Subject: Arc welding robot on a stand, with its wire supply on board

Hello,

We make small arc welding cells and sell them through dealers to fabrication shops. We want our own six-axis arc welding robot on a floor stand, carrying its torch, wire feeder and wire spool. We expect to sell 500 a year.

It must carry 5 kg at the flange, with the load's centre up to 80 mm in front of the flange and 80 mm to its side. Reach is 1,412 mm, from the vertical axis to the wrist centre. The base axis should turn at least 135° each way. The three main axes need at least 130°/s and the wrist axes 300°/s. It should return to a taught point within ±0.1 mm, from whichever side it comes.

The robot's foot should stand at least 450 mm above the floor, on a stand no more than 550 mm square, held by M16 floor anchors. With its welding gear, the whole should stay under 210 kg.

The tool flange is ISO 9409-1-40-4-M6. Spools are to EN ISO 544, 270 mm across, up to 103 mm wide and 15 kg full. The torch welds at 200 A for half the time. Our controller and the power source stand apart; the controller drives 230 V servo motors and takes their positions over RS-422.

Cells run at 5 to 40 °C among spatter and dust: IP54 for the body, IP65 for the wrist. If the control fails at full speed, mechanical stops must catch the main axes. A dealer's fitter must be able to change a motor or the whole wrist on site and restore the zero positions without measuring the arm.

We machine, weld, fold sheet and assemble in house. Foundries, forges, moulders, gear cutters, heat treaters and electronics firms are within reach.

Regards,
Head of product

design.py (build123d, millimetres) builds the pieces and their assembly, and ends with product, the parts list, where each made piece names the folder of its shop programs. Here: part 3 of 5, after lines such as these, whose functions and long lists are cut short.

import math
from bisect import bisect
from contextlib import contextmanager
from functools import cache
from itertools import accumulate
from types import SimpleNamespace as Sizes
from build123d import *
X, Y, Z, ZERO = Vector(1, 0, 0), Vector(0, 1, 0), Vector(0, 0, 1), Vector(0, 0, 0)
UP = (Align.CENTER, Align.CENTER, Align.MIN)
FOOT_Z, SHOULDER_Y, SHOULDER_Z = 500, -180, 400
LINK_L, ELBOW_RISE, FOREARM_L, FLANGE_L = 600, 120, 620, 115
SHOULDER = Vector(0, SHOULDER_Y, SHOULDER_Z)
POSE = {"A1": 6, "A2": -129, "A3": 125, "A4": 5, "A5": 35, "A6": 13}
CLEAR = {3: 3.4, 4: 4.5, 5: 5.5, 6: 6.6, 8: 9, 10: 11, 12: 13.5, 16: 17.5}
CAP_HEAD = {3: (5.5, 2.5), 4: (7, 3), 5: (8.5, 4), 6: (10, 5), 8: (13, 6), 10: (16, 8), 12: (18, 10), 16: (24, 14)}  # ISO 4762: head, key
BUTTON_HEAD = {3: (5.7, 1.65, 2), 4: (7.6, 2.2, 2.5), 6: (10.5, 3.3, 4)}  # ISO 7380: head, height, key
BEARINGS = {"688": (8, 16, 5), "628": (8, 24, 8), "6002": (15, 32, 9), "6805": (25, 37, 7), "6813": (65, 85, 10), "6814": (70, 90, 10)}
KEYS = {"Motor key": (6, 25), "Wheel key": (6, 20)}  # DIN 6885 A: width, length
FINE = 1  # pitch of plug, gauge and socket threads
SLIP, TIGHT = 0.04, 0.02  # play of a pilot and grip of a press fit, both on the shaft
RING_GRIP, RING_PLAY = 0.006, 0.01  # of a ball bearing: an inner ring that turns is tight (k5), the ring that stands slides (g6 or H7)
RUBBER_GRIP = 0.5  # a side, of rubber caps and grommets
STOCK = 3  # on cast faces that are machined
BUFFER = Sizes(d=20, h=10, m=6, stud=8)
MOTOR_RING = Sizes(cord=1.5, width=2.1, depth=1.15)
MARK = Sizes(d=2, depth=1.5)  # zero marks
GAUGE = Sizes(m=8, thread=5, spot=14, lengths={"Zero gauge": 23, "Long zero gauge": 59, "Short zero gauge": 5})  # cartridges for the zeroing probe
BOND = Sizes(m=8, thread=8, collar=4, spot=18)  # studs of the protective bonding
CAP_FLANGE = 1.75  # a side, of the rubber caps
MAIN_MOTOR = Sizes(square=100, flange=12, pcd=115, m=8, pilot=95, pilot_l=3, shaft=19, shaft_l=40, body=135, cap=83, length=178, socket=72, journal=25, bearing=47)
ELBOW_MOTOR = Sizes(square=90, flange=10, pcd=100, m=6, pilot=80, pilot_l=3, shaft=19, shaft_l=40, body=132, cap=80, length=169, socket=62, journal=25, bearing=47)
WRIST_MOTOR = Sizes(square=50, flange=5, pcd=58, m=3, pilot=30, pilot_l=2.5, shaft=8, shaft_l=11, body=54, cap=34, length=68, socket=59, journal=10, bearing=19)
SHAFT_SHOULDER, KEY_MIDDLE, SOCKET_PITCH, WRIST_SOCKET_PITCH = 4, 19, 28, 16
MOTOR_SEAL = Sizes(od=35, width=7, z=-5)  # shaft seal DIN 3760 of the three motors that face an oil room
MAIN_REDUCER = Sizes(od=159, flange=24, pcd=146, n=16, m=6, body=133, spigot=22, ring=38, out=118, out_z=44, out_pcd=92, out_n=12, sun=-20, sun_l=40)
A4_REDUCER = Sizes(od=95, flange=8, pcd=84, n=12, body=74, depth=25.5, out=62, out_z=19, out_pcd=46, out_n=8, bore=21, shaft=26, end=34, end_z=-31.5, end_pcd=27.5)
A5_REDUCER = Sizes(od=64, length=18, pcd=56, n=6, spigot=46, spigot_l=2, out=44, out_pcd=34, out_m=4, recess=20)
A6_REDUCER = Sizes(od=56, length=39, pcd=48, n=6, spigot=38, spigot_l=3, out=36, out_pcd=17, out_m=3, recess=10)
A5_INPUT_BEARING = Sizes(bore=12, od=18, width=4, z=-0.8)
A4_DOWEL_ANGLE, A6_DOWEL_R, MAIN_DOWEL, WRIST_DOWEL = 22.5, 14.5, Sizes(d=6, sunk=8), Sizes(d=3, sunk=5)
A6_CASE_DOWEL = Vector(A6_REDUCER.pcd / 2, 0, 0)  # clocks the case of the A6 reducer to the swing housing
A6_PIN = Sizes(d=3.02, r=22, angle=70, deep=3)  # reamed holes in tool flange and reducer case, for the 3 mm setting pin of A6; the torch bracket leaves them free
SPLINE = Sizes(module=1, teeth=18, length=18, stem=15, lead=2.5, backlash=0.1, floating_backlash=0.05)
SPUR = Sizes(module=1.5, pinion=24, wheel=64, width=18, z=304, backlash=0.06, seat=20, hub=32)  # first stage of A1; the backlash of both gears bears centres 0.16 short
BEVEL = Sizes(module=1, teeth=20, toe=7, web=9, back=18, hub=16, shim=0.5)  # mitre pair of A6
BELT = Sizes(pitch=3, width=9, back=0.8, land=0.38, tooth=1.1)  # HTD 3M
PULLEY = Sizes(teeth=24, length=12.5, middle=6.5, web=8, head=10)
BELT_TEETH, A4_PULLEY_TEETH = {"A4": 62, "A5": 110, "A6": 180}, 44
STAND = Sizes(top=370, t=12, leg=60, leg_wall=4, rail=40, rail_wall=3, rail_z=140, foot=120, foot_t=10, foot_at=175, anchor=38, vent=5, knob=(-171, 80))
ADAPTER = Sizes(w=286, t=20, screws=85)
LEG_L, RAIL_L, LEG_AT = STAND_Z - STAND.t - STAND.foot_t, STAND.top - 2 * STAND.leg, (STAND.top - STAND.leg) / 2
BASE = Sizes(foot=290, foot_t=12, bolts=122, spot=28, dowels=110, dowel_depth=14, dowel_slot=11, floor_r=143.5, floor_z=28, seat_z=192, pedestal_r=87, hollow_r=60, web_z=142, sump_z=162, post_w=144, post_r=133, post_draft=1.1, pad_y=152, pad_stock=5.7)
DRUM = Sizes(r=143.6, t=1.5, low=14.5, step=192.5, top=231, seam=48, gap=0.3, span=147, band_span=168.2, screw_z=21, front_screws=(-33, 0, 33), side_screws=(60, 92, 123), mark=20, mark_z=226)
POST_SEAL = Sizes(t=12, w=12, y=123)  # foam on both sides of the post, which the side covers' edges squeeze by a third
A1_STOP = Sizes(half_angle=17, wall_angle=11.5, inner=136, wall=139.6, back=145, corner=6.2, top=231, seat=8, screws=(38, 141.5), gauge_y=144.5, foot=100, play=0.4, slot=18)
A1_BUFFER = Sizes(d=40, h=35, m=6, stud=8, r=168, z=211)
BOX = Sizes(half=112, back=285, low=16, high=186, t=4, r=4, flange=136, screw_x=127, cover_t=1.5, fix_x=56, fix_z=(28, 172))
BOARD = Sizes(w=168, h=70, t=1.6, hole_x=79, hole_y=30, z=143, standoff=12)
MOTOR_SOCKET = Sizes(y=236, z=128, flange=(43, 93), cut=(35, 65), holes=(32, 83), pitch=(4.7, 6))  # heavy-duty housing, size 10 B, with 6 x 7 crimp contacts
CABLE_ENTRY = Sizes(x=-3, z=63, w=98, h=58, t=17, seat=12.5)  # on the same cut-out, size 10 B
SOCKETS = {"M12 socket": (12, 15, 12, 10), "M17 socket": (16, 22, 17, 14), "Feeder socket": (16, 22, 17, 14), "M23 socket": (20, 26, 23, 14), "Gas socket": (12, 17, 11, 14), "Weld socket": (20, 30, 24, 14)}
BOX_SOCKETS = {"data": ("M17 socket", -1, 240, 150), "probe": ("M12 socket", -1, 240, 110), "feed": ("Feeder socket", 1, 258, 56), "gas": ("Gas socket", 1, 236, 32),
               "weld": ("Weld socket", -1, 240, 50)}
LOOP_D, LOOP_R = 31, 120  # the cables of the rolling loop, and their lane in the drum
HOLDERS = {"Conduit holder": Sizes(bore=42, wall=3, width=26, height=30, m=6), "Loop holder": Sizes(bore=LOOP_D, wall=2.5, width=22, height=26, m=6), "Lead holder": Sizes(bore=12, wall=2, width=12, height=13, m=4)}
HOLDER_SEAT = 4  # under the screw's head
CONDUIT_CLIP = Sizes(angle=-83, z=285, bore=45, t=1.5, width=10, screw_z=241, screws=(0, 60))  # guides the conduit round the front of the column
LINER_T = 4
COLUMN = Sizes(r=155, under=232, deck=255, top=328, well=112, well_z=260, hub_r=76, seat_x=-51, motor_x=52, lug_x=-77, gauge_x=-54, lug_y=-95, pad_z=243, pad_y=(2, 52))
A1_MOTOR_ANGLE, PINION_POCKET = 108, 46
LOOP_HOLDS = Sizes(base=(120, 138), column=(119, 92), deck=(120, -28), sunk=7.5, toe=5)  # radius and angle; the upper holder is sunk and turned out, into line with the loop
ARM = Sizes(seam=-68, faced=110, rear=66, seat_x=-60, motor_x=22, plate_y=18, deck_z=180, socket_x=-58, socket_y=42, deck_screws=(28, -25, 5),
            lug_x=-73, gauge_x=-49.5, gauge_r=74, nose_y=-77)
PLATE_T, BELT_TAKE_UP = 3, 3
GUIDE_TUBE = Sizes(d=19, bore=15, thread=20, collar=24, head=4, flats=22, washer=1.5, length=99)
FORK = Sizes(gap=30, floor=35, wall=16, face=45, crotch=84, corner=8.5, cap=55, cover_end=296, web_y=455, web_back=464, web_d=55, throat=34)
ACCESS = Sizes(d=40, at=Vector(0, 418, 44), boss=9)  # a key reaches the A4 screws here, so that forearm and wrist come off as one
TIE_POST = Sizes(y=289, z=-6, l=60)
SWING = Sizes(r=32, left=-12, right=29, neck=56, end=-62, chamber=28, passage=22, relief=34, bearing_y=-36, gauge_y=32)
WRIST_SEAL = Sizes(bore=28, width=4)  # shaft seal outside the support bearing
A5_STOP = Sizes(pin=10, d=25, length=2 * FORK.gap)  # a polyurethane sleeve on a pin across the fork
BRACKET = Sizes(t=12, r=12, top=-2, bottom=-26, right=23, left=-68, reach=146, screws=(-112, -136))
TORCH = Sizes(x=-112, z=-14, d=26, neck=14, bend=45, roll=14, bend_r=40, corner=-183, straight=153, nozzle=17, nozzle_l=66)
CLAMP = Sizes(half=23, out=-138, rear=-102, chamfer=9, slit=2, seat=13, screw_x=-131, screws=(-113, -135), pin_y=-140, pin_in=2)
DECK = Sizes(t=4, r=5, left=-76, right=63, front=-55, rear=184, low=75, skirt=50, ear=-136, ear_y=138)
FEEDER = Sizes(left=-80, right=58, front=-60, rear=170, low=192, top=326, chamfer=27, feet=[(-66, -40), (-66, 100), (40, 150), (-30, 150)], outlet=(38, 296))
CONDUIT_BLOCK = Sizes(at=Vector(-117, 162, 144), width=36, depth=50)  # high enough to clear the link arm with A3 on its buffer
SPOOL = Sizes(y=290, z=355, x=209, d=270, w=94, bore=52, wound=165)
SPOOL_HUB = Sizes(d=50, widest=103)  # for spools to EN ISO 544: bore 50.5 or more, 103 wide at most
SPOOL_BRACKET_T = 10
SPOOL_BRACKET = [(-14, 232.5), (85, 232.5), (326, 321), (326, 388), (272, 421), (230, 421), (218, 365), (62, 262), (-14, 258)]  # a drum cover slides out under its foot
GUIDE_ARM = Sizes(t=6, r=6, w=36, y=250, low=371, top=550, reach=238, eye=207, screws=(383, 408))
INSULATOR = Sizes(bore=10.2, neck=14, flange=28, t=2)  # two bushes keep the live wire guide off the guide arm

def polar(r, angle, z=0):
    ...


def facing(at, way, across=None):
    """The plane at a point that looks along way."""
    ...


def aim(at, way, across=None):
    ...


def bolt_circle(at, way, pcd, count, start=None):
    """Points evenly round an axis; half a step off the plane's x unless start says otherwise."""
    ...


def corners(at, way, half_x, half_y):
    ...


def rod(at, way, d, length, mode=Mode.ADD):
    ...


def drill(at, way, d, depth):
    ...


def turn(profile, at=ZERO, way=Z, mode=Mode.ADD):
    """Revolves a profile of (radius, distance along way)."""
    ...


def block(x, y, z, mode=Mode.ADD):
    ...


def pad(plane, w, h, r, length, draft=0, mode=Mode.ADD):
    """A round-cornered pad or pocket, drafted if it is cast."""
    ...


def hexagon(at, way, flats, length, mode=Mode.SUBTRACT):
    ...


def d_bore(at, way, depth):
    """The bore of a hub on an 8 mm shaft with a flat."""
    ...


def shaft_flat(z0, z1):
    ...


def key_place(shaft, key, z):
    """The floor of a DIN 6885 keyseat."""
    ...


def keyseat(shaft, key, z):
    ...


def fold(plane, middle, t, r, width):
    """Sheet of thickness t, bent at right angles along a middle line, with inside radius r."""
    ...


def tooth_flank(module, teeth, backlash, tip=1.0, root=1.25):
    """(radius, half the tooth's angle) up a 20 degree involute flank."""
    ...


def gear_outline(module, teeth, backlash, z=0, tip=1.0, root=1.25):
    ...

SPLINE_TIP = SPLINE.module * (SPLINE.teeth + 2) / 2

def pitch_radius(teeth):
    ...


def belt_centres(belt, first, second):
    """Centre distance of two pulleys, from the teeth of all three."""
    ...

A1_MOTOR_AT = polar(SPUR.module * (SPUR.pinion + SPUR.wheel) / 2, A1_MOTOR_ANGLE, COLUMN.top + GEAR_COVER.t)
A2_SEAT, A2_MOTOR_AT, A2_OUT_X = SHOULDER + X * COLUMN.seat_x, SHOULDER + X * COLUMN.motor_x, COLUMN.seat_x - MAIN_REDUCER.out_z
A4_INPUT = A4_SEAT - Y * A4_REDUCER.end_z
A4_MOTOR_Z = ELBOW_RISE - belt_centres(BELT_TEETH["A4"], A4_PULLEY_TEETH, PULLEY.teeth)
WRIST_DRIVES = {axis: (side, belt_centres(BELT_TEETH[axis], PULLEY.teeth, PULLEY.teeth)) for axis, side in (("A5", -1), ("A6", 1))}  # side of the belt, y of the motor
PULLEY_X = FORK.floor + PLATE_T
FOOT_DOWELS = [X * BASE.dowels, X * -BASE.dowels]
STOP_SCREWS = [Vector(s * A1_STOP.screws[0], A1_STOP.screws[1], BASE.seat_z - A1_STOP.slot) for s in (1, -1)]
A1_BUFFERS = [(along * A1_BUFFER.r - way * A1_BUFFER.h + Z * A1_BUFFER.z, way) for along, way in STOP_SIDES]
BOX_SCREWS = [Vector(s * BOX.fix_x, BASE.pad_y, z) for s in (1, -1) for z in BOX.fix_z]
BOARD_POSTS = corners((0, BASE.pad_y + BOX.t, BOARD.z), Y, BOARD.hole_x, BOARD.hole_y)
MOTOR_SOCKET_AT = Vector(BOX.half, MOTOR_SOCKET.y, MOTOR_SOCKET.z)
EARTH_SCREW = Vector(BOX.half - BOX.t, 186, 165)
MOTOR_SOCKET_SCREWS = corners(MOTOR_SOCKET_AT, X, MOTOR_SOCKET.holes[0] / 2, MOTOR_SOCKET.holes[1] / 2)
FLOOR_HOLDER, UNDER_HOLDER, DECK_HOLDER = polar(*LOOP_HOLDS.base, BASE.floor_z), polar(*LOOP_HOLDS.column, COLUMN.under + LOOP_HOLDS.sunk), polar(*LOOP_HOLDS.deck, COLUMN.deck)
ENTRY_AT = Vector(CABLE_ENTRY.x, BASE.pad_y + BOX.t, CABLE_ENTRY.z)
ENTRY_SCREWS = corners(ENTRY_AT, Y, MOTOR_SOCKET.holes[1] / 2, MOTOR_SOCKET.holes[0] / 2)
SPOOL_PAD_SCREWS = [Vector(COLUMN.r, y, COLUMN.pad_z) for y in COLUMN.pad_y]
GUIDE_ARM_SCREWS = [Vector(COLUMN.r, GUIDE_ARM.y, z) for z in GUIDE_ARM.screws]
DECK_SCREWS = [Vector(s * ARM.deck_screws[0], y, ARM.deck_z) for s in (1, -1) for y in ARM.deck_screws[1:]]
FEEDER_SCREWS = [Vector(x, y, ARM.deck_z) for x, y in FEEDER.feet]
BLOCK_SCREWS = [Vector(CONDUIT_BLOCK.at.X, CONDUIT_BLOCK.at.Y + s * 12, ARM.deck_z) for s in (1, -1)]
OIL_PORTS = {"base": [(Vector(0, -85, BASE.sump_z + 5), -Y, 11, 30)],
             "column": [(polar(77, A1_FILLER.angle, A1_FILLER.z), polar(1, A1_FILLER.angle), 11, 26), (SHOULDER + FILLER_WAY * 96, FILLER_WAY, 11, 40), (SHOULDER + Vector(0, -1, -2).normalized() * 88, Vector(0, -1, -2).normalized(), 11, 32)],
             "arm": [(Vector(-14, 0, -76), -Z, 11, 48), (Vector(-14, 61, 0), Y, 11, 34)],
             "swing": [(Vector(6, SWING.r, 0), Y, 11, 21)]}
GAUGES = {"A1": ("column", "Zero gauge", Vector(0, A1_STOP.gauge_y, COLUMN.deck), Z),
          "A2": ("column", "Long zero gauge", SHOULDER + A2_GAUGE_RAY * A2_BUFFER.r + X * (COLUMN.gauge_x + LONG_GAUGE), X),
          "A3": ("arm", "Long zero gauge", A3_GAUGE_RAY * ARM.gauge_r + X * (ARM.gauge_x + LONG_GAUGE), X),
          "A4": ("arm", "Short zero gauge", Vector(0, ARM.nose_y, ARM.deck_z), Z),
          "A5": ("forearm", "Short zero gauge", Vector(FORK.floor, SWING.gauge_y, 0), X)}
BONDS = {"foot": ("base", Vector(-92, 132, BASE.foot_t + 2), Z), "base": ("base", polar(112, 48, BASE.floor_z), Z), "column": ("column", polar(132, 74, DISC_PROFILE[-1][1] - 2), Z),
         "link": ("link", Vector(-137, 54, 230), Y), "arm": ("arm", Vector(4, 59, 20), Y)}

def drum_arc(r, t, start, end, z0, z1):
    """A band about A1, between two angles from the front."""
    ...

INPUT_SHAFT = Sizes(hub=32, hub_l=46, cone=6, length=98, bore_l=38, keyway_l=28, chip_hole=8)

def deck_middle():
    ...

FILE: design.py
def make_feeder_deck():
    with BuildPart() as deck:
        fold(*deck_middle(), DECK.rear - DECK.front)
        pad(facing((DECK.left - 50, DECK.ear_y - 100, ARM.deck_z), Z), 100, 200, 10, DECK.t, mode=Mode.SUBTRACT)  # leaves the ear for the conduit
        with BuildSketch(Plane.YZ.offset(DECK.right)):  # the stiffening skirt runs out to the rear
            Polygon((DECK.skirt, DECK.low), (DECK.rear, DECK.low), (DECK.rear, ARM.deck_z - 30), align=None)
        extrude(amount=-DECK.t, mode=Mode.SUBTRACT)
        drill(DECK_SCREWS + FEEDER_SCREWS + BLOCK_SCREWS, Z, CLEAR[6], DECK.t)
    return deck.part


def make_spool_bracket():
    with BuildPart() as bracket:
        with BuildSketch(Plane.YZ.offset(COLUMN.r)) as outline:
            Polygon(*SPOOL_BRACKET, align=None)
            fillet(outline.vertices(), 10)
        extrude(amount=SPOOL_BRACKET_T)
        drill(SPOOL_PAD_SCREWS, X, CLEAR[10], SPOOL_BRACKET_T)
        drill((COLUMN.r, SPOOL.y, SPOOL.z), X, CLEAR[12], SPOOL_BRACKET_T)
        drill(GUIDE_ARM_SCREWS, X, 6, SPOOL_BRACKET_T)  # M6
    return bracket.part


def guide_arm_middle():
    x, z = COLUMN.r - GUIDE_ARM.t / 2, GUIDE_ARM.top - GUIDE_ARM.t / 2
    return Plane.XZ.offset(-GUIDE_ARM.y - GUIDE_ARM.w / 2), [(x, GUIDE_ARM.low), (x, z), (GUIDE_ARM.reach, z)], GUIDE_ARM.t, GUIDE_ARM.r


def make_guide_arm():
    with BuildPart() as arm:
        fold(*guide_arm_middle(), GUIDE_ARM.w)
        drill(GUIDE_ARM_SCREWS, -X, CLEAR[6], GUIDE_ARM.t)
        drill((GUIDE_ARM.eye, GUIDE_ARM.y, GUIDE_ARM.top), -Z, INSULATOR.neck + 0.2, GUIDE_ARM.t)
    return arm.part


# ================================================================ Standard parts
def make_cap_screw(m, length):
    head, key = CAP_HEAD[m]
    with BuildPart() as screw:
        turn([(0, -length), (0.4 * m, -length), (m / 2, 0.1 * m - length), (m / 2, 0), (head / 2, 0), (head / 2, 0.9 * m), (head / 2 - 0.1 * m, m), (0, m)])
        hexagon(Z * m, -Z, key, 0.55 * m)
    return screw.part


def button_head(m, at=ZERO, way=Z):
    head, high, key = BUTTON_HEAD[m]
    turn([(0, 0), (head / 2, 0), (head / 2, 0.2 * high), (0.4 * head, 0.65 * high), (0.24 * head, high), (0, high)], at, way)
    hexagon(at + way * high, -way, key, 0.6 * high)


def make_button_screw(m, length):
    with BuildPart() as screw:
        turn([(0, -length), (0.4 * m, -length), (m / 2, 0.1 * m - length), (m / 2, 0), (0, 0)])
        button_head(m)
    return screw.part


def make_dowel(d, length):
    with BuildPart() as pin:
        Cylinder(d / 2, length, align=UP)
        chamfer(pin.edges().filter_by(GeomType.CIRCLE), 0.6)
    return pin.part


def make_ring(bore, outside, width):
    with BuildPart() as ring:
        Cylinder(outside / 2, width, align=UP)
        Hole(bore / 2)
    return ring.part


def make_bearing_ring(size, inner):
    bore, outside, width = BEARINGS[size]
    race, gap = bore + 0.32 * (outside - bore), 0 if inner else 0.05
    with BuildPart() as ring:
        add(make_ring(bore, race, width) if inner else make_ring(race + 2 * gap, outside, width))
        with Locations(Z * (width / 4 - gap)):
            add(make_ring(race, (race + outside) / 2 + 2 * gap, width / 2 + 2 * gap), mode=Mode.ADD if inner else Mode.SUBTRACT)
    return ring.part


def make_key(name):
    width, length = KEYS[name]
    with BuildPart() as key:
        with BuildSketch():
            SlotOverall(length, width)
        extrude(amount=width)
    return key.part


def make_o_ring(bore, cord):
    with BuildPart() as ring:
        Torus((bore + cord) / 2, cord / 2, align=UP)
    return ring.part


def make_lock_nut():
    with BuildPart() as nut:
        hexagon(ZERO, Z, 16, 8.4, Mode.ADD)
        Hole(5)
    return nut.part


def make_spacer_sleeve():
    return make_ring(8.2, 11, -SWING.bearing_y - BEVEL.back)


def make_bearing_spacer():
    return make_ring(8.1, 10, PULLEY_X - BEVEL.back - 2 * BEARINGS["688"][2])


def make_gear_shim():
    return make_ring(8.1, 10, BEVEL.shim)


def make_wrist_seal():
    bore, r, w = WRIST_SEAL.bore / 2, BEARINGS["6805"][1] / 2, WRIST_SEAL.width
    with BuildPart() as seal:
        turn([(bore + 2, 0), (r, 0), (r, w), (bore + 0.8, w), (bore - 0.3, w - 1), (bore - 0.3, w - 2), (bore + 2, w - 2.5)])
    return seal.part


def make_a5_buffer():
    return make_ring(A5_STOP.pin, A5_STOP.d, A5_STOP.length)


def make_insulating_bush():
    bore, neck, deep = INSULATOR.bore / 2, INSULATOR.neck / 2, GUIDE_ARM.t / 2 - 0.1
    with BuildPart() as bush:
        turn([(bore, -deep), (neck, -deep), (neck, 0), (INSULATOR.flange / 2, 0), (INSULATOR.flange / 2, INSULATOR.t), (bore, INSULATOR.t)])
    return bush.part


def make_bonding_stud():
    with BuildPart() as stud:
        rod(Z * -BOND.thread, Z, BOND.m, BOND.thread + 14)
        hexagon(ZERO, Z, 13, BOND.collar, Mode.ADD)
        hexagon(Z * (BOND.collar + 2), Z, 13, 6.5, Mode.ADD)
    return stud.part


def make_conduit_clip():
    c, rise = CONDUIT_CLIP, CONDUIT_CLIP.z - CONDUIT_CLIP.screw_z
    with BuildPart() as clip:  # the tail lies on z = 0 and rises along +x to the hoop and its catch
        block((-6, rise + c.bore / 2 + 4), (-c.width / 2, c.width / 2), (0, c.t))
        rod((rise, -c.width / 2, 0), Y, c.bore + 2 * c.t, c.width)
        drill((rise, -c.width / 2, 0), Y, c.bore, c.width)
        drill(ZERO, Z, CLEAR[4], c.t)
        for way in (Z.rotate(Axis.Y, angle) for angle in c.screws):  # screws of hinge and catch
            button_head(4, X * rise + way * (c.bore / 2 + c.t - 0.35), way)
    return clip.part


def make_box_gasket():
    with BuildPart() as gasket:  # squeezed to the cover's 1.5 mm gap
        block((-BOX.half, BOX.half), (BASE.pad_y + 0.5, BOX.back - BOX.cover_t), (0, 2.2))
    return gasket.part


def make_sealing_ring():
    return make_ring(GUIDE_TUBE.thread + 0.2, GUIDE_TUBE.collar, GUIDE_TUBE.washer)


def make_shim():
    return make_ring(15, 21, 1)


def make_shaft_washer():
    return make_ring(6.4, 28, 3)


def make_tie_post():
    return make_dowel(6, TIE_POST.l)


def make_board_support():
    with BuildPart() as support:
        turn([(0, 0), (9, 0), (9, 1.5), (4, 2.5), (3, BOARD.standoff), (0, BOARD.standoff)])
    return support.part


EARTH_COLLAR = 3

def make_earth_stud():
    with BuildPart() as stud:
        rod(Z * -4, Z, 4, 13)
        hexagon(ZERO, Z, 8, EARTH_COLLAR, Mode.ADD)
        hexagon(Z * (EARTH_COLLAR + 1), Z, 7, 3.2, Mode.ADD)
    return stud.part


def make_standoff():
    with BuildPart() as standoff:
        hexagon(ZERO, Z, 5.5, BOARD.standoff, Mode.ADD)
        rod(ZERO, -Z, 3, BOX.t)
        drill(Z * BOARD.standoff, -Z, 3, 8)
    return standoff.part


def make_buffer():
    with BuildPart() as buffer:
        rod(ZERO, Z, BUFFER.d, BUFFER.h)
        fillet(buffer.edges().sort_by(Axis.Z)[-1], 3)
        rod(ZERO, -Z, BUFFER.m, BUFFER.stud)
    return buffer.part


def make_a1_buffer():
    with BuildPart() as buffer:
        rod(ZERO, Z, A1_BUFFER.d, A1_BUFFER.h)
        fillet(buffer.edges().filter_by(GeomType.CIRCLE), 3)
        rod(ZERO, -Z, A1_BUFFER.m, A1_BUFFER.stud)
    return buffer.part


def make_oil_plug():
    with BuildPart() as plug:
        rod(ZERO, -Z, 10, 8)
        hexagon(ZERO, -Z, 5, 4)
    return plug.part


def make_zero_gauge(kind):
    length, r = GAUGE.lengths[kind], GAUGE.m / 2
    with BuildPart() as gauge:  # dust cap, hexagon, thread and sleeve; the pin's spring holds it back in the sleeve
        turn([(0, -GAUGE.thread), (r, -GAUGE.thread), (r, 3), (5, 3), (5, 7), (4, 8), (0, 8)])
        hexagon(ZERO, Z, 11, 3, Mode.ADD)
        rod(ZERO, -Z, GAUGE.m - FINE - 0.2, length)
        drill(Z * -length, Z, 3.2, 3)
        turn([(0, 0.1 - length), (0.3, 0.1 - length), (1.5, 1.3 - length), (1.5, 3 - length), (0, 3 - length)])
    return gauge.part


def make_earth_knob():
    with BuildPart() as knob:
        turn([(0, -12), (5, -12), (5, 0), (13, 0), (13, 10), (24, 16), (24, 30), (19, 35), (0, 35)])
        drill(bolt_circle(Z * 8, Z, 56, 5), Z, 18, 30)
    return knob.part


def make_brush_strip(span):
    with BuildPart() as brush:
        drum_arc(DRUM.r - 3, 3, -span / 2, span / 2, DRUM.top - 8, DRUM.top + 0.6)
    return brush.part


def make_post_seal():
    with BuildPart() as seal:
        Box(BASE.seat_z - BASE.floor_z, POST_SEAL.w, POST_SEAL.t, align=UP)
    return seal.part


def make_cable_entry():
    """Its conductive inserts seal each cable and earth its bared screen all round."""
    e = CABLE_ENTRY
    with BuildPart() as entry:
        pad(Plane.XY, e.w, e.h, 4, e.t)
        drill(ZERO, Z, LOOP_D, e.t)
        for z, d in ((0, CLEAR[4]), (e.seat, 8)):
            drill(corners(Z * z, Z, MOTOR_SOCKET.holes[1] / 2, MOTOR_SOCKET.holes[0] / 2), Z, d, e.t)
    return entry.part


def make_glide_liner():
    """The three butt, so that the cables find no edge between them."""
    with BuildPart() as liner:
        drum_arc(DRUM.r - LINER_T, LINER_T, -DRUM.seam, DRUM.seam, BASE.floor_z + 2, DRUM.top - 9)
    return liner.part


def make_holder(name):
    h = HOLDERS[name]
    with BuildPart() as holder:
        pad(Plane.XY, h.width, min(h.width, h.bore * 0.7 + 3), 2, h.height)
        rod((-h.width / 2, 0, h.height), X, h.bore + 2 * h.wall, h.width)
        drill((-h.width / 2, 0, h.height), X, h.bore, h.width)
        drill(ZERO, Z, CLEAR[h.m], HOLDER_SEAT)
        drill(Z * HOLDER_SEAT, Z, CAP_HEAD[h.m][0] + 1, 2 * h.height)
    return holder.part


def make_conduit_block():
    at, half = CONDUIT_BLOCK.at, CONDUIT_BLOCK.depth / 2
    with BuildPart() as holder:
        block((at.X - CONDUIT_BLOCK.width / 2, at.X + CONDUIT_BLOCK.width / 2), (at.Y - half, at.Y + half), (at.Z - half, ARM.deck_z))
        fillet(holder.edges().filter_by(Axis.X).group_by(Axis.Z)[0], half - 1)
        drill(at - X * 30, X, HOLDERS["Conduit holder"].bore, 60)
        drill(BLOCK_SCREWS, -Z, 6, 16)
    return holder.part


def make_grommet():
    with BuildPart() as grommet:
        turn([(4, -2), (10, -2), (10, 0), (GUIDE_TUBE.bore / 2 + RUBBER_GRIP, 0), (GUIDE_TUBE.bore / 2 + RUBBER_GRIP, 10), (4, 10)])
    return grommet.part


def make_fork_cap():
    return make_end_cap(FORK.cap)


def make_access_cap():
    return make_end_cap(ACCESS.d)


def make_end_cap(bore):
    r = bore / 2 + RUBBER_GRIP
    with BuildPart() as cap:
        turn([(0, -1.5), (bore / 2 + CAP_FLANGE, -1.5), (bore / 2 + CAP_FLANGE, 0), (r, 0), (r, 6), (r - 1, 7), (r - 2.5, 7), (r - 2.5, 1), (0, 1)])
        block((-1.5, 1.5), (-8, 8), (-8, 0))  # pull tab
    return cap.part


# ================================================================ Sockets and plugs
SOCKET_COLLAR, SOCKET_TAIL, PLUG_L = 3, 12, 52
ANGLED_PLUGS = {"M12 socket": (15, 20, 30), "M23 socket": (26, 28, 42)}  # body, height of the elbow, length of the barrel


def make_socket(kind):
    thread, collar, nose, length = SOCKETS[kind]
    with BuildPart() as socket:
        rod(ZERO, -Z, thread, SOCKET_TAIL)
        hexagon(ZERO, Z, collar * 0.92, SOCKET_COLLAR, Mode.ADD)
        rod(Z * SOCKET_COLLAR, Z, nose, length)
        drill(Z * (SOCKET_COLLAR + 2), Z, nose - 4, length)
    return socket.part


def make_dust_cap():
    _, collar, nose, length = SOCKETS["M12 socket"]
    with BuildPart() as cap:
        rod(Z * SOCKET_COLLAR, Z, collar, length + 2)
        drill(Z * SOCKET_COLLAR, Z, nose, length)
    return cap.part


def make_angled_plug(kind):
    d, elbow, barrel = ANGLED_PLUGS[kind]
    with BuildPart() as plug:
        turn([(0, SOCKET_COLLAR), (d / 2, SOCKET_COLLAR), (d / 2, elbow + 0.3 * d), (0.35 * d, elbow + 0.45 * d), (0, elbow + 0.45 * d)])
        turn([(0, 0), (0.42 * d, 0), (0.42 * d, barrel - 5), (0.3 * d, barrel), (0, barrel)], Z * elbow, X)
        drill(Z * SOCKET_COLLAR, Z, *SOCKETS[kind][2:])
    return plug.part


def make_motor_plug():
    with BuildPart() as plug:
        turn([(0, -9), (8.5, -9), (8.5, 0), (10.5, 0), (10.5, 15), (9, 15), (9, 18), (10, 18), (10, 40), (8, 42), (8, PLUG_L - 2), (6, PLUG_L), (0, PLUG_L)])
        hexagon(Z * 42, Z, 17, 6, Mode.ADD)
    return plug.part


def make_motor_socket():
    with BuildPart() as socket:
        pad(Plane.XY, *MOTOR_SOCKET.flange, 5, 4)
        pad(Plane.XY, 42, 72, 6, 24)
        pad(Plane.XY.offset(10), 35, 65, 3, 14, mode=Mode.SUBTRACT)
        pad(Plane.XY.offset(-8), MOTOR_SOCKET.cut[0] - 1, MOTOR_SOCKET.cut[1] - 1, 3, 8)
        drill(corners(ZERO, Z, MOTOR_SOCKET.holes[0] / 2, MOTOR_SOCKET.holes[1] / 2), Z, CLEAR[4], 4)
    return socket.part


# ================================================================ Servo motors: the flange on z = 0, the shaft along +z, the sockets toward +x
def motor_stack(m):
    """Front bearing, stator, brake, rear bearing and resolver: where each ends below the flange, and its length."""
    parts = dict(front=(0.04, 0.07), stator=(0.13, 0.4), brake=(0.55, 0.13), rear=(0.7, 0.07), resolver=(0.82, 0.12))
    return Sizes(**{name: (-round((start + length) * m.length), round(length * m.length)) for name, (start, length) in parts.items()})


def motor_bores(m):
    return Sizes(stator=round(0.84 * m.square), gap=round(0.46 * m.square), resolver=round(0.64 * m.cap))


def make_motor_housing(m):
    stack, bores, head = motor_stack(m), motor_bores(m), CAP_HEAD[m.m][0]
    with BuildPart() as housing:
        pad(Plane.XY.offset(-m.flange), m.square, m.square, 0.12 * m.square, m.flange)
        with BuildSketch():  # corners cut back for the flange screws
            Rectangle(m.square, m.square)
            Rectangle(m.square * 1.22, m.square * 1.22, rotation=45, mode=Mode.INTERSECT)
            with PolarLocations(m.pcd / 2 + head / 2, 4, 45):
                Circle(head + 0.5, mode=Mode.SUBTRACT)
        extrude(amount=-(m.length if m is WRIST_MOTOR else m.body))
        rod(ZERO, Z, m.pilot - SLIP, m.pilot_l)
        if m is WRIST_MOTOR:  # two sunk headers, Micro-Fit for the power and PHD for the resolver
            for side, width, height, depth in ((1, 10.4, 7.4, 6.2), (-1, 12.4, 5.5, 4.7)):
                pad(facing((m.square / 2, side * WRIST_SOCKET_PITCH / 2, -m.socket), -X), width, height, 0.3, depth, mode=Mode.SUBTRACT)
        else:  # resolver cap, and the block with two M17 sockets
            turn([(0, -m.body), (m.cap / 2 + 2, -m.body), (m.cap / 2, 5 - m.length), (m.cap / 2 - 2, 1 - m.length), (m.cap / 2 - 5, -m.length), (0, -m.length)])
            pad(facing((m.cap / 2 - 12, 0, 1 - m.body), X), 2 * SOCKET_PITCH, 30, 4, m.socket + 25 - m.cap / 2)
            drill([motor_socket(m, side) for side in (1, -1)], -Z, 17, 10)
            drill(Z * MOTOR_SEAL.z, Z, MOTOR_SEAL.od, m.pilot_l - MOTOR_SEAL.z)
        drill(bolt_circle(ZERO, Z, m.pcd, 4), -Z, CLEAR[m.m], m.flange)
        drill(Z * stack.brake[0], Z, bores.stator, sum(stack.stator) - stack.brake[0])
        drill([Z * stack.front[0], Z * stack.rear[0]], Z, m.bearing, stack.front[1])
        drill(Z * stack.resolver[0], Z, bores.resolver, stack.resolver[1])
        drill(Z * stack.resolver[0], Z, m.journal + 1, m.length + 5)
    return housing.part


def motor_socket(m, side):
    """The mouth of the power socket (1) or of the resolver socket (-1)."""
    return Vector(m.square / 2, side * WRIST_SOCKET_PITCH / 2, -m.socket) if m is WRIST_MOTOR else Vector(m.socket, side * SOCKET_PITCH / 2, 16 - m.body)


def make_motor_stator(m):
    bores, (z, length) = motor_bores(m), motor_stack(m).stator
    with BuildPart() as stator:
        with BuildSketch(Plane.XY.offset(z)):
            Circle(bores.stator / 2)
            Circle(bores.gap / 2 + 0.5, mode=Mode.SUBTRACT)
            with PolarLocations(bores.gap / 2, 12):
                Rectangle(0.28 * m.square, 0.02 * m.square, mode=Mode.SUBTRACT)
        extrude(amount=length)
    return stator.part


def make_motor_brake(m):
    r, hole, (z, length) = motor_bores(m).stator / 2, m.journal / 2 + 0.3, motor_stack(m).brake
    with BuildPart() as brake:  # magnet, friction disc, counter plate
        turn([(hole, z), (r, z), (r, z + 0.6 * length), (0.75 * r, z + 0.6 * length), (0.75 * r, z + 0.8 * length), (0.95 * r, z + 0.8 * length), (0.95 * r, z + length), (hole, z + length)])
    return brake.part


def make_motor_resolver(m):
    with BuildPart() as resolver:
        rod(Z * motor_stack(m).resolver[0], Z, motor_bores(m).resolver, motor_stack(m).resolver[1])
        drill(ZERO, -Z, m.journal + 0.6, m.length)
    return resolver.part


def make_motor_bearing(m):
    return make_ring(m.journal + 0.06, m.bearing, motor_stack(m).front[1])


def make_motor_seal(m):
    return make_ring(m.journal - 2 * SEAL_SQUEEZE, MOTOR_SEAL.od, MOTOR_SEAL.width)


def rotor_thread(m):
    return (3, 7) if m is WRIST_MOTOR else (6, 21)


def make_motor_rotor(m):
    stack = motor_stack(m)
    with BuildPart() as rotor:
        rod(Z * (stack.resolver[0] + 0.3), Z, m.journal, (PLATE_T if m is WRIST_MOTOR else SHAFT_SHOULDER) - stack.resolver[0] - 0.3)
        rod(Z * stack.stator[0], Z, motor_bores(m).gap, stack.stator[1] - 0.3)
        rod(ZERO, Z, m.shaft, m.shaft_l)
        if m is WRIST_MOTOR:
            shaft_flat(PLATE_T, m.shaft_l)
        else:
            keyseat(m.shaft, "Motor key", KEY_MIDDLE)
        drill(Z * m.shaft_l, -Z, *rotor_thread(m))
    return rotor.part


# ================================================================ Cycloidal reducers: the seat on z = 0, the output toward +z
MAIN_BEARING_W, OUTPUT_SEAL_W, SEAL_SQUEEZE, O_RING = 10, 5, 0.5, 2.5


def main_bearing_heights(r):
    return 3 - r.spigot, r.ring - OUTPUT_SEAL_W - MAIN_BEARING_W - 2


def make_cycloid_case(r):
    with BuildPart() as case:
        turn([(0, -r.spigot), (r.body / 2 - 1, -r.spigot), ((r.body - SLIP) / 2, 1 - r.spigot), ((r.body - SLIP) / 2, 0), (r.od / 2, 0), (r.od / 2, r.flange), (r.body / 2, r.flange), (r.body / 2, r.ring), (0, r.ring)])
        drill(Z * -r.spigot, Z, r.out + 1, r.spigot + r.ring)
        drill([Z * z for z in main_bearing_heights(r)], Z, r.out + 5, MAIN_BEARING_W)
        drill(Z * r.ring, -Z, r.out + 7, OUTPUT_SEAL_W)
        turn([(r.body / 2 - 2, -4.2), (r.body / 2, -4.2), (r.body / 2, -0.8), (r.body / 2 - 2, -0.8)], mode=Mode.SUBTRACT)
        drill(bolt_circle(ZERO, Z, r.pcd, r.n), Z, CLEAR[r.m], r.flange)
    return case.part


def make_cycloid_carrier(r):
    neck, step = r.out / 2 - 5, r.ring - OUTPUT_SEAL_W - 1.9
    with BuildPart() as carrier:
        turn([(15.2, 1 - r.spigot), (neck + 3, 1 - r.spigot), (neck + 3, 2.9 - r.spigot), (neck, 2.9 - r.spigot), (neck, step), ((r.out - SLIP) / 2, step), ((r.out - SLIP) / 2, r.out_z - 0.6), (r.out / 2 - 0.6, r.out_z), (15.2, r.out_z)])
        drill(Z * (r.sun + 7.9), Z, 37, 6.2)
        drill(bolt_circle(Z * r.out_z, Z, r.out_pcd, r.out_n), -Z, 8, 14)
        drill((r.out_pcd / 2, 0, r.out_z), -Z, MAIN_DOWEL.d, MAIN_DOWEL.sunk)
    return carrier.part


def make_cycloid_input(r):
    with BuildPart() as sun:
        rod(Z * r.sun, Z, 30, r.sun_l)
        rod(Z * (r.sun + 8), Z, 36, 6)
        drill(Z * (r.sun + SPLINE.length + 1), Z, 21, r.sun_l)
        extrude(gear_outline(SPLINE.module, SPLINE.teeth, 0, r.sun, 1.25, 1), amount=SPLINE.length + 1, dir=Z, mode=Mode.SUBTRACT)
        for z, way in ((r.sun, Z), (r.sun + SPLINE.length + 1, -Z)):  # lead-in from either side
            turn([(0, 0), (SPLINE_TIP + 0.4, 0), (SPLINE.stem / 2, 1.5), (0, 1.5)], Z * z, way, Mode.SUBTRACT)
    return sun.part


def make_cycloid_bearing(r):
    return make_ring(r.out - 9.9, r.out + 5, MAIN_BEARING_W)


def make_cycloid_seal(r):
    return make_ring(r.out - 2 * SEAL_SQUEEZE, r.out + 7, OUTPUT_SEAL_W)


def make_cycloid_o_ring(r):
    with BuildPart() as ring:
        Torus(r.body / 2 - 2 + O_RING / 2, O_RING / 2)
    return ring.part


# ================================================================ Strain wave reducers: the seat on z = 0, the output toward +z
def make_a4_reducer_case():
    r = A4_REDUCER
    with BuildPart() as case:
        rod(Z * -r.depth, Z, r.body, r.depth + r.out_z - 3.5)
        chamfer(case.edges().filter_by(GeomType.CIRCLE), 0.8)
        rod(ZERO, Z, r.od, r.flange)
        drill(bolt_circle(ZERO, Z, r.pcd, r.n, 0), Z, 3.5, r.flange)
        drill(Z * 2, Z, r.out + 0.9, r.out_z)
        Hole(r.shaft / 2 + 0.45)
    return case.part


def make_a4_reducer_output():
    r = A4_REDUCER
    with BuildPart() as output:
        rod(Z * 2.3, Z, r.out, r.out_z - 2.3)
        chamfer(output.edges().filter_by(GeomType.CIRCLE), 0.5)
        drill(bolt_circle(Z * r.out_z, Z, r.out_pcd, r.out_n, 0), -Z, 4, 6)
        drill(polar(r.out_pcd / 2, A4_DOWEL_ANGLE, r.out_z), -Z, WRIST_DOWEL.d, WRIST_DOWEL.sunk)
        Hole(r.shaft / 2 + 0.45)
    return output.part


def make_a4_reducer_input():
    r = A4_REDUCER
    with BuildPart() as shaft:
        rod(Z * r.end_z, Z, r.shaft, r.out_z + 1 - r.end_z)
        rod(Z * r.end_z, Z, r.end, -r.depth - 0.4 - r.end_z)
        drill(bolt_circle(Z * r.end_z, Z, r.end_pcd, 6, 0), Z, 3, 4.5)
        Hole(r.bore / 2)
    return shaft.part


def case_dowel_slot():
    """The spigot centres the A6 reducer; the dowel in this slot only clocks it."""
    with BuildSketch(facing(A6_CASE_DOWEL, Z)) as floor:
        SlotOverall(WRIST_DOWEL.d + 1, WRIST_DOWEL.d + SLIP)
    return floor.sketch


def make_wave_case(r):
    with BuildPart() as case:
        rod(ZERO, Z, r.od, r.length - 0.6)
        rod(ZERO, -Z, r.spigot - SLIP, r.spigot_l)
        drill(ZERO, -Z, r.spigot - 6, r.spigot_l)
        drill(ZERO, Z, 12.4, 2)
        drill(Z * 2, Z, r.out + 0.2, r.length)
        drill(Z * (r.length - 10.1), Z, r.out + 4.2, 5.2)  # race of the crossed rollers
        drill(bolt_circle(ZERO, Z, r.pcd, r.n), Z, CLEAR[3], r.length)
        drill(bolt_circle(Z * wave_screw_seat(r), Z, r.pcd, r.n), Z, 6, 6)
        if r is A5_REDUCER:  # boss of the wave generator's own bearing
            rod(Z * A5_INPUT_BEARING.z, Z, A5_INPUT_BEARING.od + 4, A5_INPUT_BEARING.width)
            drill(Z * A5_INPUT_BEARING.z, Z, A5_INPUT_BEARING.od, A5_INPUT_BEARING.width)
        else:  # zero mark of A6, hole of its setting pin, slot of the case's dowel
            drill((r.od / 2, 0, r.length - 2.5), -X, MARK.d, MARK.depth)
            drill(polar(A6_PIN.r, A6_PIN.angle, r.length - 0.6), -Z, A6_PIN.d, A6_PIN.deep)
            extrude(case_dowel_slot(), amount=WRIST_DOWEL.sunk + 1, mode=Mode.SUBTRACT)
    return case.part


def wave_screw_seat(r):
    return 14 if r is A5_REDUCER else 34


def make_wave_output(r):
    with BuildPart() as output:
        rod(Z * 2.2, Z, r.out, r.length - 2.2)
        rod(Z * (r.length - 10), Z, r.out + 4, 5)
        drill(Z * 2.2, Z, r.out - 2, r.length - 11.2)  # the flexspline's cup
        drill(Z * r.length, -Z, r.recess, 3)
        if r is A5_REDUCER:
            drill(ZERO, Z, 11.2, r.length)
        else:
            drill((A6_DOWEL_R, 0, r.length), -Z, WRIST_DOWEL.d, WRIST_DOWEL.sunk)
        drill(bolt_circle(Z * r.length, Z, r.out_pcd, 6, 0), -Z, r.out_m, 7)
    return output.part


A6_INPUT_END = SWING.end + BEVEL.web


def make_a5_reducer_input():
    back = Z * (BEVEL.toe + SWING.left)
    with BuildPart() as generator:
        rod(Z * 3.5, Z, A5_REDUCER.out - 2.2, 5.3)
        rod(Z * A5_INPUT_BEARING.z, Z, A5_INPUT_BEARING.bore, 5)
        rod(back, Z, 10.4, A5_REDUCER.length - back.Z)
        d_bore(Z * (BEVEL.web + SWING.left), Z, A5_REDUCER.length)
        drill(Z * (BEVEL.back + SWING.left), Z, WRIST_MOTOR.shaft + SLIP, A5_REDUCER.length)
        drill(back, Z, CLEAR[3], 3)
    return generator.part


def make_a5_input_bearing():
    return make_ring(A5_INPUT_BEARING.bore + 0.06, A5_INPUT_BEARING.od, A5_INPUT_BEARING.width)


def make_a6_reducer_input():
    bore, _, width = BEARINGS["628"]
    shoulder = SWING.end - SWING.bearing_y + width
    with BuildPart() as shaft:
        rod(Z * 2.8, Z, A6_REDUCER.out - 2.2, 6.5)  # wave generator
        rod(Z * shoulder, Z, 12, 3 - shoulder)
        rod(Z * -2.8, Z, 16, 2)
        rod(Z * shoulder, -Z, bore + RING_GRIP, width)
        rod(Z * A6_INPUT_END, Z, WRIST_MOTOR.shaft, -A6_INPUT_END)
        shaft_flat(A6_INPUT_END, SWING.end + BEVEL.back)
        drill(Z * A6_INPUT_END, Z, 3, 7)
    return shaft.part


# ================================================================ Belts, pulleys, bevel gears
def pulley_rim(teeth, z, side):
    """Teeth with a flange on one side, z being the belt's middle. The two pulleys of a belt have theirs on opposite sides, so that it slides on and can't run off."""
    r, half = pitch_radius(teeth) - BELT.land, (BELT.width + 1) / 2
    with BuildSketch(Plane.XY.offset(z - half)) as outline:
        Circle(r)
        with PolarLocations(r - 0.3, teeth):
            Circle(0.95, mode=Mode.SUBTRACT)
    extrude(outline.sketch, amount=2 * half)
    rod(Z * (z + side * half), Z * side, round(2 * r + 4), 1)


def make_pulley(flange_side):
    with BuildPart() as pulley:
        pulley_rim(PULLEY.teeth, PULLEY.middle, flange_side)
        rod(ZERO, Z, 10.4, 2)
        d_bore(ZERO, Z, PULLEY.web)
        drill(ZERO, Z, CLEAR[3], PULLEY.length)
        drill(Z * PULLEY.head, Z, 8, 3)
    return pulley.part


A4_PULLEY_WEB = 4


def make_a4_pulley():
    middle = ARM.plate_y - PULLEY.middle - A4_INPUT.Y
    with BuildPart() as pulley:
        pulley_rim(A4_PULLEY_TEETH, middle, -1)
        rod(Z * -3, Z, 40, middle - 2)
        drill([Z * -3], Z, A4_REDUCER.end + SLIP, 3)
        drill(Z * A4_PULLEY_WEB, Z, A4_REDUCER.end, 40)
        drill(ZERO, Z, A4_REDUCER.bore, A4_PULLEY_WEB)
        drill(bolt_circle(ZERO, Z, A4_REDUCER.end_pcd, 6, 0), Z, CLEAR[3], A4_PULLEY_WEB)
    return pulley.part


def make_belt(axis, first=PULLEY.teeth):
    centres, r1, r2 = belt_centres(BELT_TEETH[axis], first, PULLEY.teeth), pitch_radius(first), pitch_radius(PULLEY.teeth)
    lean = math.degrees(math.asin((r1 - r2) / centres))
    with BuildPart() as belt:
        with BuildSketch():
            for out, mode in ((BELT.back, Mode.ADD), (-BELT.land, Mode.SUBTRACT)):
                a, b = polar(r1 + out, 90 - lean), X * centres + polar(r2 + out, 90 - lean)
                with BuildLine():
                    Line(a, b)
                    ThreePointArc(b, (centres + r2 + out, 0), (b.X, -b.Y))
                    Line((b.X, -b.Y), (a.X, -a.Y))
                    ThreePointArc((a.X, -a.Y), (-r1 - out, 0), a)
                make_face(mode=mode)
            runs = [Rot(0, 0, -s * lean) * Pos(k * BELT.pitch, s * (r1 - BELT.land)) for s in (1, -1) for k in range(3, int(centres / BELT.pitch) - 2)]
            with Locations(*runs):
                Rectangle(1.7, 2 * BELT.tooth)
        extrude(amount=BELT.width / 2, both=True)
    return belt.part


def make_bevel_gear():
    r, slant, back = BEVEL.module * BEVEL.teeth / 2, math.sqrt(0.5), BEVEL.back - BEVEL.shim
    cone, toe, root = r / slant, BEVEL.toe / r, 1.25 * BEVEL.module * slant
    flank = [polar(radius, angle) for radius, angle in tooth_flank(BEVEL.module, BEVEL.teeth / slant, 0.08, root=1.6)]
    heel = [Vector(r + (p.X - cone) * slant, s * p.Y, r - (p.X - cone) * slant) for s in (1, -1) for p in flank[::s]]
    tooth = Solid.make_loft([Wire.make_polygon(heel), Wire.make_polygon([p * toe for p in heel])], ruled=True)
    with BuildPart() as gear:
        turn([(0, BEVEL.toe), ((r - root) * toe, BEVEL.toe), ((r - root) * toe, (r + root) * toe), (r - root, r + root), (r - root, r + 2), (BEVEL.hub / 2, r + 2), (BEVEL.hub / 2, back - 0.5),
              (5.2, back - 0.5), (5.2, back), (0, back)])
        with PolarLocations(0, BEVEL.teeth):
            add(tooth)
        d_bore(Z * BEVEL.web, Z, BEVEL.back)
        drill(ZERO, Z, CLEAR[3], BEVEL.back)
    return gear.part


# ================================================================ Torch, feeder and spool
TORCH_TAIL, TORCH_NUT = Vector(TORCH.x, CLAMP.rear + 14, TORCH.z), Vector(TORCH.x, -BRACKET.reach - 16, TORCH.z)
TORCH_CORNER = Vector(TORCH.x, TORCH.corner, TORCH.z)
TORCH_WAY = Vector(0, -math.cos(math.radians(TORCH.bend)), -math.sin(math.radians(TORCH.bend))).rotate(Axis.Y, -TORCH.roll)
NOZZLE_AT = TORCH_CORNER + TORCH_WAY * TORCH.straight
FEEDER_SOCKETS = {"weld": Vector(30, FEEDER.rear, 225), "gas": Vector(0, FEEDER.rear, 225), "feed": Vector(-30, FEEDER.rear, 225)}
FEEDER_OUTLET, FEEDER_INLET = (Vector(FEEDER.outlet[0], y, FEEDER.outlet[1]) for y in (FEEDER.front - 40, FEEDER.rear + 25))
SPOOL_AT = Vector(COLUMN.r + SPOOL_BRACKET_T, SPOOL.y, SPOOL.z)
SPOOL_OFFSET, WIRE_GUIDE_L = SPOOL.x - SPOOL_AT.X, 95


def make_torch_body():
    r, grip = TORCH.d / 2, TORCH_TAIL.Y + BRACKET.reach
    with BuildPart() as body:
        turn([(0, 0), (r - 1, 0), (r, 1), (r, grip), (r + 2.5, grip), (r + 2.5, grip + 8), (r, grip + 10), (0, grip + 10)], TORCH_TAIL, -Y)
        half = (WRIST_DOWEL.d + TIGHT) / 2  # keyway for the clamp's pin
        block((TORCH.x - half, TORCH.x + half), (TORCH_TAIL.Y, CLAMP.pin_y - 3), (TORCH.z + r - CLAMP.pin_in - 0.3, TORCH.z + r), Mode.SUBTRACT)
    return body.part


def make_torch_nut():
    with BuildPart() as nut:
        rod(TORCH_NUT, Y, 20, 6)
    return nut.part


def make_torch_neck():
    with BuildPart() as neck:
        with BuildLine() as path:
            FilletPolyline(TORCH_NUT, TORCH_CORNER, NOZZLE_AT + TORCH_WAY * 25, radius=TORCH.bend_r)
        with BuildSketch(facing(TORCH_NUT, -Y)):
            Circle(TORCH.neck / 2)
            Circle(2.5, mode=Mode.SUBTRACT)
        sweep(path=path.wire())
    return neck.part


def make_gas_nozzle():
    r, bore, length = TORCH.nozzle / 2, TORCH.neck / 2, TORCH.nozzle_l
    with BuildPart() as nozzle:
        turn([(bore, 0), (r + 1, 0), (r + 1, 4), (r, 4), (r, 28), (r + 0.5, 28), (r + 0.5, 31), (r, 31), (r, length - 16), (r - 1.5, length), (bore - 1, length), (bore, length - 16)], NOZZLE_AT, TORCH_WAY)
    return nozzle.part


def make_contact_tip():
    with BuildPart() as tip:
        turn([(2.5, 25), (5, 25), (5, 42), (3, 42), (3, TORCH.nozzle_l - 3), (1.5, TORCH.nozzle_l), (0.6, TORCH.nozzle_l), (0.6, 40), (2.5, 38)], NOZZLE_AT, TORCH_WAY)
        drill(NOZZLE_AT + TORCH_WAY * 33 - X * 6, X, 2.5, 12)  # gas holes of the diffuser
    return tip.part


def make_wire_feeder():
    f = FEEDER
    with BuildPart() as feeder:
        with BuildSketch(Plane.XZ.offset(-f.rear)):
            Polygon((f.left, f.low), (f.right, f.low), (f.right, f.top - 8), (f.right - 8, f.top), (f.left + f.chamfer, f.top), (f.left, f.top - f.chamfer), align=None)
        extrude(amount=f.rear - f.front)
        fillet(feeder.edges(), 4)
        pad(facing((f.left, (f.front + f.rear) / 2, 246), -X), 190, 84, 8, 4)  # door over the four rolls
        rod([Vector(f.left, f.front + 30, z) for z in (228, 266)], -X, 22, 9)  # its latches
        rod([p + Z * DECK.t for p in FEEDER_SCREWS], Z, 16, 10)
        drill([p + Z * DECK.t for p in FEEDER_SCREWS], Z, 6, 16)
        turn([(0, 0), (15, 0), (20, 14), (20, 41), (0, 41)], FEEDER_OUTLET, Y)  # Euro torch connection
        turn([(0, 0), (8, 0), (8, 6), (6, 8), (6, 17), (5, 18), (0, 18)], (5, f.front + 20, f.top))  # knob of the roll pressure
        rod(FEEDER_INLET, -Y, 16, 26)
        rod(list(FEEDER_SOCKETS.values()), Y, 20, 10)
    return feeder.part


def make_spool_spindle():
    with BuildPart() as spindle:
        turn([(0, 0), (32, 0), (32, 8), (17, 12), (17, SPOOL_OFFSET - 8), (10, SPOOL_OFFSET - 8), (10, SPOOL_OFFSET + 70), (16, SPOOL_OFFSET + 70), (16, SPOOL_OFFSET + 80), (0, SPOOL_OFFSET + 80)])
        drill(ZERO, Z, 12, 22)
    return spindle.part


def make_spool_hub():
    with BuildPart() as hub:
        turn([(10.1, -8), (55, -8), (55, 0), (SPOOL_HUB.d / 2, 0), (SPOOL_HUB.d / 2, SPOOL.w - 2), (24, SPOOL.w - 2), (24, SPOOL_HUB.widest + 12), (17, SPOOL_HUB.widest + 12), (17, 70), (10.1, 70)])
        rod(X * 44.5, Z, 10, 12)  # drive pin
    return hub.part


def make_hub_nut():
    with BuildPart() as nut:
        add(make_ring(48, 72, 11))
        drill(bolt_circle(ZERO, Z, 78, 8), Z, 14, 11)
    return nut.part


def make_wire_spool():
    r, bore, w = SPOOL.d / 2, SPOOL.bore / 2, SPOOL.w
    with BuildPart() as spool:
        turn([(bore, 0), (r, 0), (r, 4), (70, 4), (70, w - 4), (r, w - 4), (r, w), (bore, w)])
        drill(X * 44.5, Z, 10.4, 14)
    return spool.part


def make_welding_wire():
    return make_ring(140, SPOOL.wound, SPOOL.w - 8)


def make_wire_guide():
    with BuildPart() as guide:
        turn([(1.5, -28), (4, -28), (5, -24), (5, 0), (11, 0), (11, 12), (6, 12), (6, 26), (1.5, 26)])
    return guide.part


def make_guide_boot():
    with BuildPart() as boot:
        turn([(1.5, 27), (6, 27), (6, 12), (10, 12), (10, 40), (7.5, 46), (6, WIRE_GUIDE_L), (1.5, WIRE_GUIDE_L)])
    return boot.part


# ================================================================ The links in their pose
FRAME = {"base": Pos(0, 0, FOOT_Z) * Rot(0, 0, 90)}
FRAME["column"] = FRAME["base"] * Rot(0, 0, POSE["A1"])
FRAME["link"] = FRAME["column"] * Pos(SHOULDER) * Rot(POSE["A2"] + 90, 0, 0)
FRAME["arm"] = FRAME["link"] * Pos(0, 0, LINK_L) * Rot(POSE["A3"] - 90, 0, 0)
FRAME["forearm"] = FRAME["arm"] * Pos(0, -FOREARM_L, ELBOW_RISE) * Rot(0, POSE["A4"], 0)
FRAME["swing"] = FRAME["forearm"] * Rot(POSE["A5"], 0, 0)
FRAME["flange"] = FRAME["swing"] * Pos(0, -FLANGE_L, 0) * Rot(0, POSE["A6"], 0)
# axis: the link that carries it, the link that it moves, its direction there
AXES = {"A1": ("base", "column", Z), "A2": ("column", "link", X), "A3": ("link", "arm", X), "A4": ("arm", "forearm", Y), "A5": ("forearm", "swing", X), "A6": ("swing", "flange", Y)}
# axis: the motor's family, its sizes, its link, its place
MOTORS = {"A1": ("Main motor", MAIN_MOTOR, "column", aim(A1_MOTOR_AT, -Z)),
          "A2": ("Main motor", MAIN_MOTOR, "column", aim(A2_MOTOR_AT, -X)),
          "A3": ("Elbow motor", ELBOW_MOTOR, "arm", aim(X * ARM.motor_x, -X, -Z)),
          "A4": ("Wrist motor", WRIST_MOTOR, "arm", aim((0, ARM.plate_y + PLATE_T, A4_MOTOR_Z), -Y, Z)),
          **{axis: ("Wrist motor", WRIST_MOTOR, "forearm", aim((side * FORK.floor, y, 0), X * side)) for axis, (side, y) in WRIST_DRIVES.items()}}


def point(link, at, place=Location()):
    return [round(v, 3) for v in (FRAME[link] * place * Pos(Vector(at))).position]


def heading(link, way, place=Location()):
    frame = FRAME[link] * place
    return [round(v, 6) for v in (frame * Pos(Vector(way).normalized())).position - frame.position]


# ================================================================ Assembly, step by step
class Bench:
    """Keeps each copy's place and body, the joins and the order. Places and ways are those of the link in hand."""

    def __init__(self):
        self.places, self.bodies, self.joins, self.order, self.tag, self.link = {}, {"base": []}, [], [], {}, "base"

    def put(self, way, travel, *parts):
        """One step. A part is (piece, place), or (piece, place, body) if it moves against its link."""
        names = []
        for piece, place, *body in parts:
            self.places.setdefault(piece, []).append(FRAME[self.link] * place)
            names.append(f"{piece}-{len(self.places[piece])}")
            self.bodies.setdefault(body[0] if body else self.link, []).append(names[-1])
        how = {} if way is None else {"from": heading(self.link, way), "travel": travel}
        self.order.append({"put": names, **how})
        return names

    def round_corner(self, way, travel):
        """The parts of the last step first come in from another side."""
        step = self.order[-1]
        step["path"] = [list(Vector(step.pop("from")) * step.pop("travel")), list(Vector(heading(self.link, way)) * travel)]

    def one(self, piece, way=None, travel=0, place=Location(), body=None):
        return self.put(way, travel, (piece, place, body or self.link))[0]

    def many(self, piece, points, way, travel, body=None):
        return self.put(way, travel, *[(piece, aim(p, way), body or self.link) for p in points])

    def screws(self, m, length, points, way, rise=0, kind="Screw", body=None, travel=None):
        # screws on moving links go in with thread locker, which also seals those that end in oil; no join names it
        return self.many(f"{kind} M{m}x{length}", [Vector(p) + way * rise for p in points], way, travel or length + 2, body)

    def join(self, copies, other, how):
        self.joins += [[copy, other, how] for copy in ([copies] if isinstance(copies, str) else copies)]

    def bearing(self, size, at, way, travel, inner, outer):
        """Comes in against way and stops at a shoulder; returns the inner and the outer ring."""
        return self.put(way, travel, (f"Bearing {size} inner ring", aim(at, way), inner), (f"Bearing {size} outer ring", aim(at, way), outer))

    def o_ring(self, at, way, bore, ring):
        """Into its groove in the face that looks along way."""
        self.many(f"O-ring {bore}x{ring.cord}", [at - way * ring.depth], way, 20)

    def dowel(self, size, at, way, into, body=None):
        """Pressed into the face that looks along way, by half its length."""
        points = at if isinstance(at, list) else [at]
        self.join(self.many(f"Dowel {size.d}x{2 * size.sunk}", [p - way * size.sunk for p in points], way, size.sunk + 2, body), into, "press")

    def holder(self, tag, piece, at, way, along):
        self.tag[tag] = {"by": self.one(piece, way, 5, aim(at, way, along)), "at": point(self.link, at + way * HOLDERS[piece].height), "along": heading(self.link, along)}
        self.screws(HOLDERS[piece].m, 12, [at], way, HOLDER_SEAT)

    @contextmanager
    def group(self, name, way, travel):
        main, link, self.order = self.order, self.link, []
        yield
        self.order, self.link = main + [{"group": name, "steps": self.order}, {"put": ["@" + name], "from": heading(link, way), "travel": travel}], link

    def copies(self, piece, shape):
        return [place * shape for place in self.places[piece]]


def fit_motor(b, axis, way=None, rotor=None):
    family, m, _, place = MOTORS[axis]
    stack = motor_stack(m)
    names = b.put(way, m.shaft_l + 5, *[(f"{family} {part}", place) for part in ("housing", "stator", "brake", "resolver")],
                  *[(f"{family} bearing", place * Pos(0, 0, z)) for z, _ in (stack.front, stack.rear)], *[(f"{family} seal", place * Pos(0, 0, MOTOR_SEAL.z))] * (m is not WRIST_MOTOR),
                  (f"{family} rotor", rotor or place, f"{axis} rotor"))
    b.tag[f"{axis} motor"], b.tag[f"{axis} drive"] = names[0], [names[1], names[-1]]


def bolt_motor(b, axis, length):
    _, m, _, place = MOTORS[axis]
    back = -Plane(place).z_dir
    b.screws(m.m, length, bolt_circle(place.position, back, m.pcd, 4), back, m.flange)
    if m is not WRIST_MOTOR:
        b.tag[f"{axis} plugs"] = b.put(-back, 12, *[("Motor plug", place * Pos(motor_socket(m, side))) for side in (1, -1)])


def fit_splined_motor(b, axis, screw):
    """The two cones centre the spline, and the motor is turned a little on its way in until the teeth slip in."""
    _, m, _, place = MOTORS[axis]
    plane, rotor = Plane(place), f"{axis} rotor"
    b.o_ring(plane.origin, -plane.z_dir, m.pilot, MOTOR_RING)
    with b.group(f"{axis} motor", -plane.z_dir, 130):
        fit_motor(b, axis)
        b.one("Motor key", plane.x_dir, 8, place * Location(key_place(m.shaft, "Motor key", KEY_MIDDLE)), rotor)
        b.one("Input shaft", plane.z_dir, 40, place * Pos(0, 0, SHAFT_SHOULDER), rotor)
        b.screws(6, 80, [plane.origin], plane.z_dir, SHAFT_SHOULDER + INPUT_SHAFT.length, body=rotor)
    bolt_motor(b, axis, screw)


def fit_cycloid(b, axis, r, place, output, turned, input_body, screw, clock=0):
    way, family = Plane(place).z_dir, f"{axis} reducer"
    names = b.put(way, 60, (f"{family} input", place * Rot(0, 0, clock), input_body), (f"{family} carrier", place * Rot(0, 0, turned), output), (f"{family} case", place),
                  *[(f"{family} bearing", place * Pos(0, 0, z)) for z in main_bearing_heights(r)],
                  (f"{family} seal", place * Pos(0, 0, r.ring - OUTPUT_SEAL_W)), (f"{family} O-ring", place * Pos(0, 0, -O_RING)))
    b.tag[f"{axis} reducer"] = names[:2]
    b.screws(r.m, screw, bolt_circle(place.position, way, r.pcd, r.n), way, r.flange)


def fit_pulley(b, tag, place, body, piece="Pulley"):
    way = Plane(place).z_dir
    b.tag[tag] = b.one(piece, way, 14, place, body)
    b.screws(3, 8, [place.position], way, PULLEY.head, "Button screw", body)

def fit_small_parts(b):
    for mouth, way, *_ in OIL_PORTS.get(b.link, []):
        b.many("Oil plug", [mouth - way], way, 12)
    for link, kind, at, way in GAUGES.values():
        if link == b.link:
            b.many(kind, [at], way, GAUGE.lengths[kind] + 5)
    for name, (link, at, way) in BONDS.items():
        if link == b.link:
            b.tag[f"{name} bond"] = b.many("Bonding stud", [at], way, 12)[0]


def fit_buffers(b, middles, way, width):
    for side in (way, -way):
        b.many("Buffer", [p + side * width / 2 for p in middles], side, 10)


def build_stand(b):
    turns, floor = [Rot(0, 0, 90 * k) for k in range(4)], -FOOT_Z
    feet = b.put(None, 0, *[("Stand foot", t * Pos(STAND.foot_at, STAND.foot_at, floor)) for t in turns])
    legs = b.put(Z, 20, *[("Stand leg", t * Pos(-LEG_AT, LEG_AT, floor + STAND.foot_t)) for t in turns])
    rails = b.put(Z, 360, *[("Stand rail", t * aim((-RAIL_L / 2, LEG_AT, floor + STAND.rail_z), X, -Z)) for t in turns])
    top = b.one("Stand top", Z, 20, Pos(0, 0, -ADAPTER.t - STAND.t))
    for k, leg in enumerate(legs):  # MAG fillet welds
        b.join([feet[(k + 1) % 4], rails[k], rails[(k + 1) % 4], top], leg, "weld")
    plate = b.one("Adapter plate", Z, 20)
    b.screws(12, 30, corners(ZERO, Z, ADAPTER.screws, ADAPTER.screws), -Z, ADAPTER.t + STAND.t)
    b.join(b.many("Dowel 10x30", [p - Z * 19 for p in FOOT_DOWELS], Z, 22), plate, "press")
    b.tag["feet"] = feet


A1_CLOCK = A1_MOTOR_ANGLE + 180 / SPUR.wheel  # a gap of the wheel faces the pinion


def build_base(b):
    base = b.one("Base", Z, 40)
    b.screws(16, 30, corners(ZERO, Z, BASE.bolts, BASE.bolts), Z, BASE.foot_t)
    fit_small_parts(b)
    b.holder("floor", "Loop holder", FLOOR_HOLDER, Z, polar(1, LOOP_HOLDS.base[1] + 90))
    fit_cycloid(b, "A1", MAIN_REDUCER, Pos(0, 0, BASE.seat_z), "column", POSE["A1"], "A1 input", 35, POSE["A1"] + A1_CLOCK)
    b.one("Stop block", Z, 45)
    b.screws(10, 25, STOP_SCREWS, Z, A1_STOP.seat, travel=40)
    for at, way in A1_BUFFERS:
        b.many("A1 buffer", [at], way, 12)
    middle, lean = (BASE.floor_z + BASE.seat_z) / 2, math.tan(math.radians(BASE.post_draft))
    for s in (1, -1):
        at = Vector(s * (BASE.post_w / 2 - lean * (middle + STOCK)), POST_SEAL.y, middle)
        b.join(b.one("Post seal", X * s + Z, 20, aim(at, (s, 0, lean), Z)), base, "glue")
    box = b.one("Connector box", Y, 30)
    b.screws(6, 12, BOX_SCREWS, Y, BOX.t)
    b.many("Cable entry", [ENTRY_AT], Y, 20)  # its top bar and inserts are shut once the cables lie in it
    b.screws(4, 16, ENTRY_SCREWS, Y, CABLE_ENTRY.seat)
    b.many("Standoff", BOARD_POSTS, Y, 8)
    b.join(b.many("Board support", [Vector(0, BOARD_POSTS[0].Y, BOARD.z - BOARD.hole_y / 2)], Y, 8), box, "glue")
    b.many("Earth stud", [EARTH_SCREW], -X, 10)
    b.one("Resolver board", Y, 130, aim((0, BOARD_POSTS[0].Y + BOARD.standoff, BOARD.z), Y, -X))
    b.screws(3, 8, BOARD_POSTS, Y, BOARD.standoff + BOARD.t)
    b.one("Motor socket", X, 12, aim(MOTOR_SOCKET_AT, X))
    b.screws(4, 8, MOTOR_SOCKET_SCREWS, X, 4)
    for name, (kind, wall, y, z) in BOX_SOCKETS.items():
        b.tag[f"{name} socket"] = b.many(kind, [Vector(wall * BOX.half, y, z)], X * wall, 15)[0]
        if name == "probe":
            b.many("Dust cap", [Vector(wall * BOX.half, y, z)], X * wall, 15)
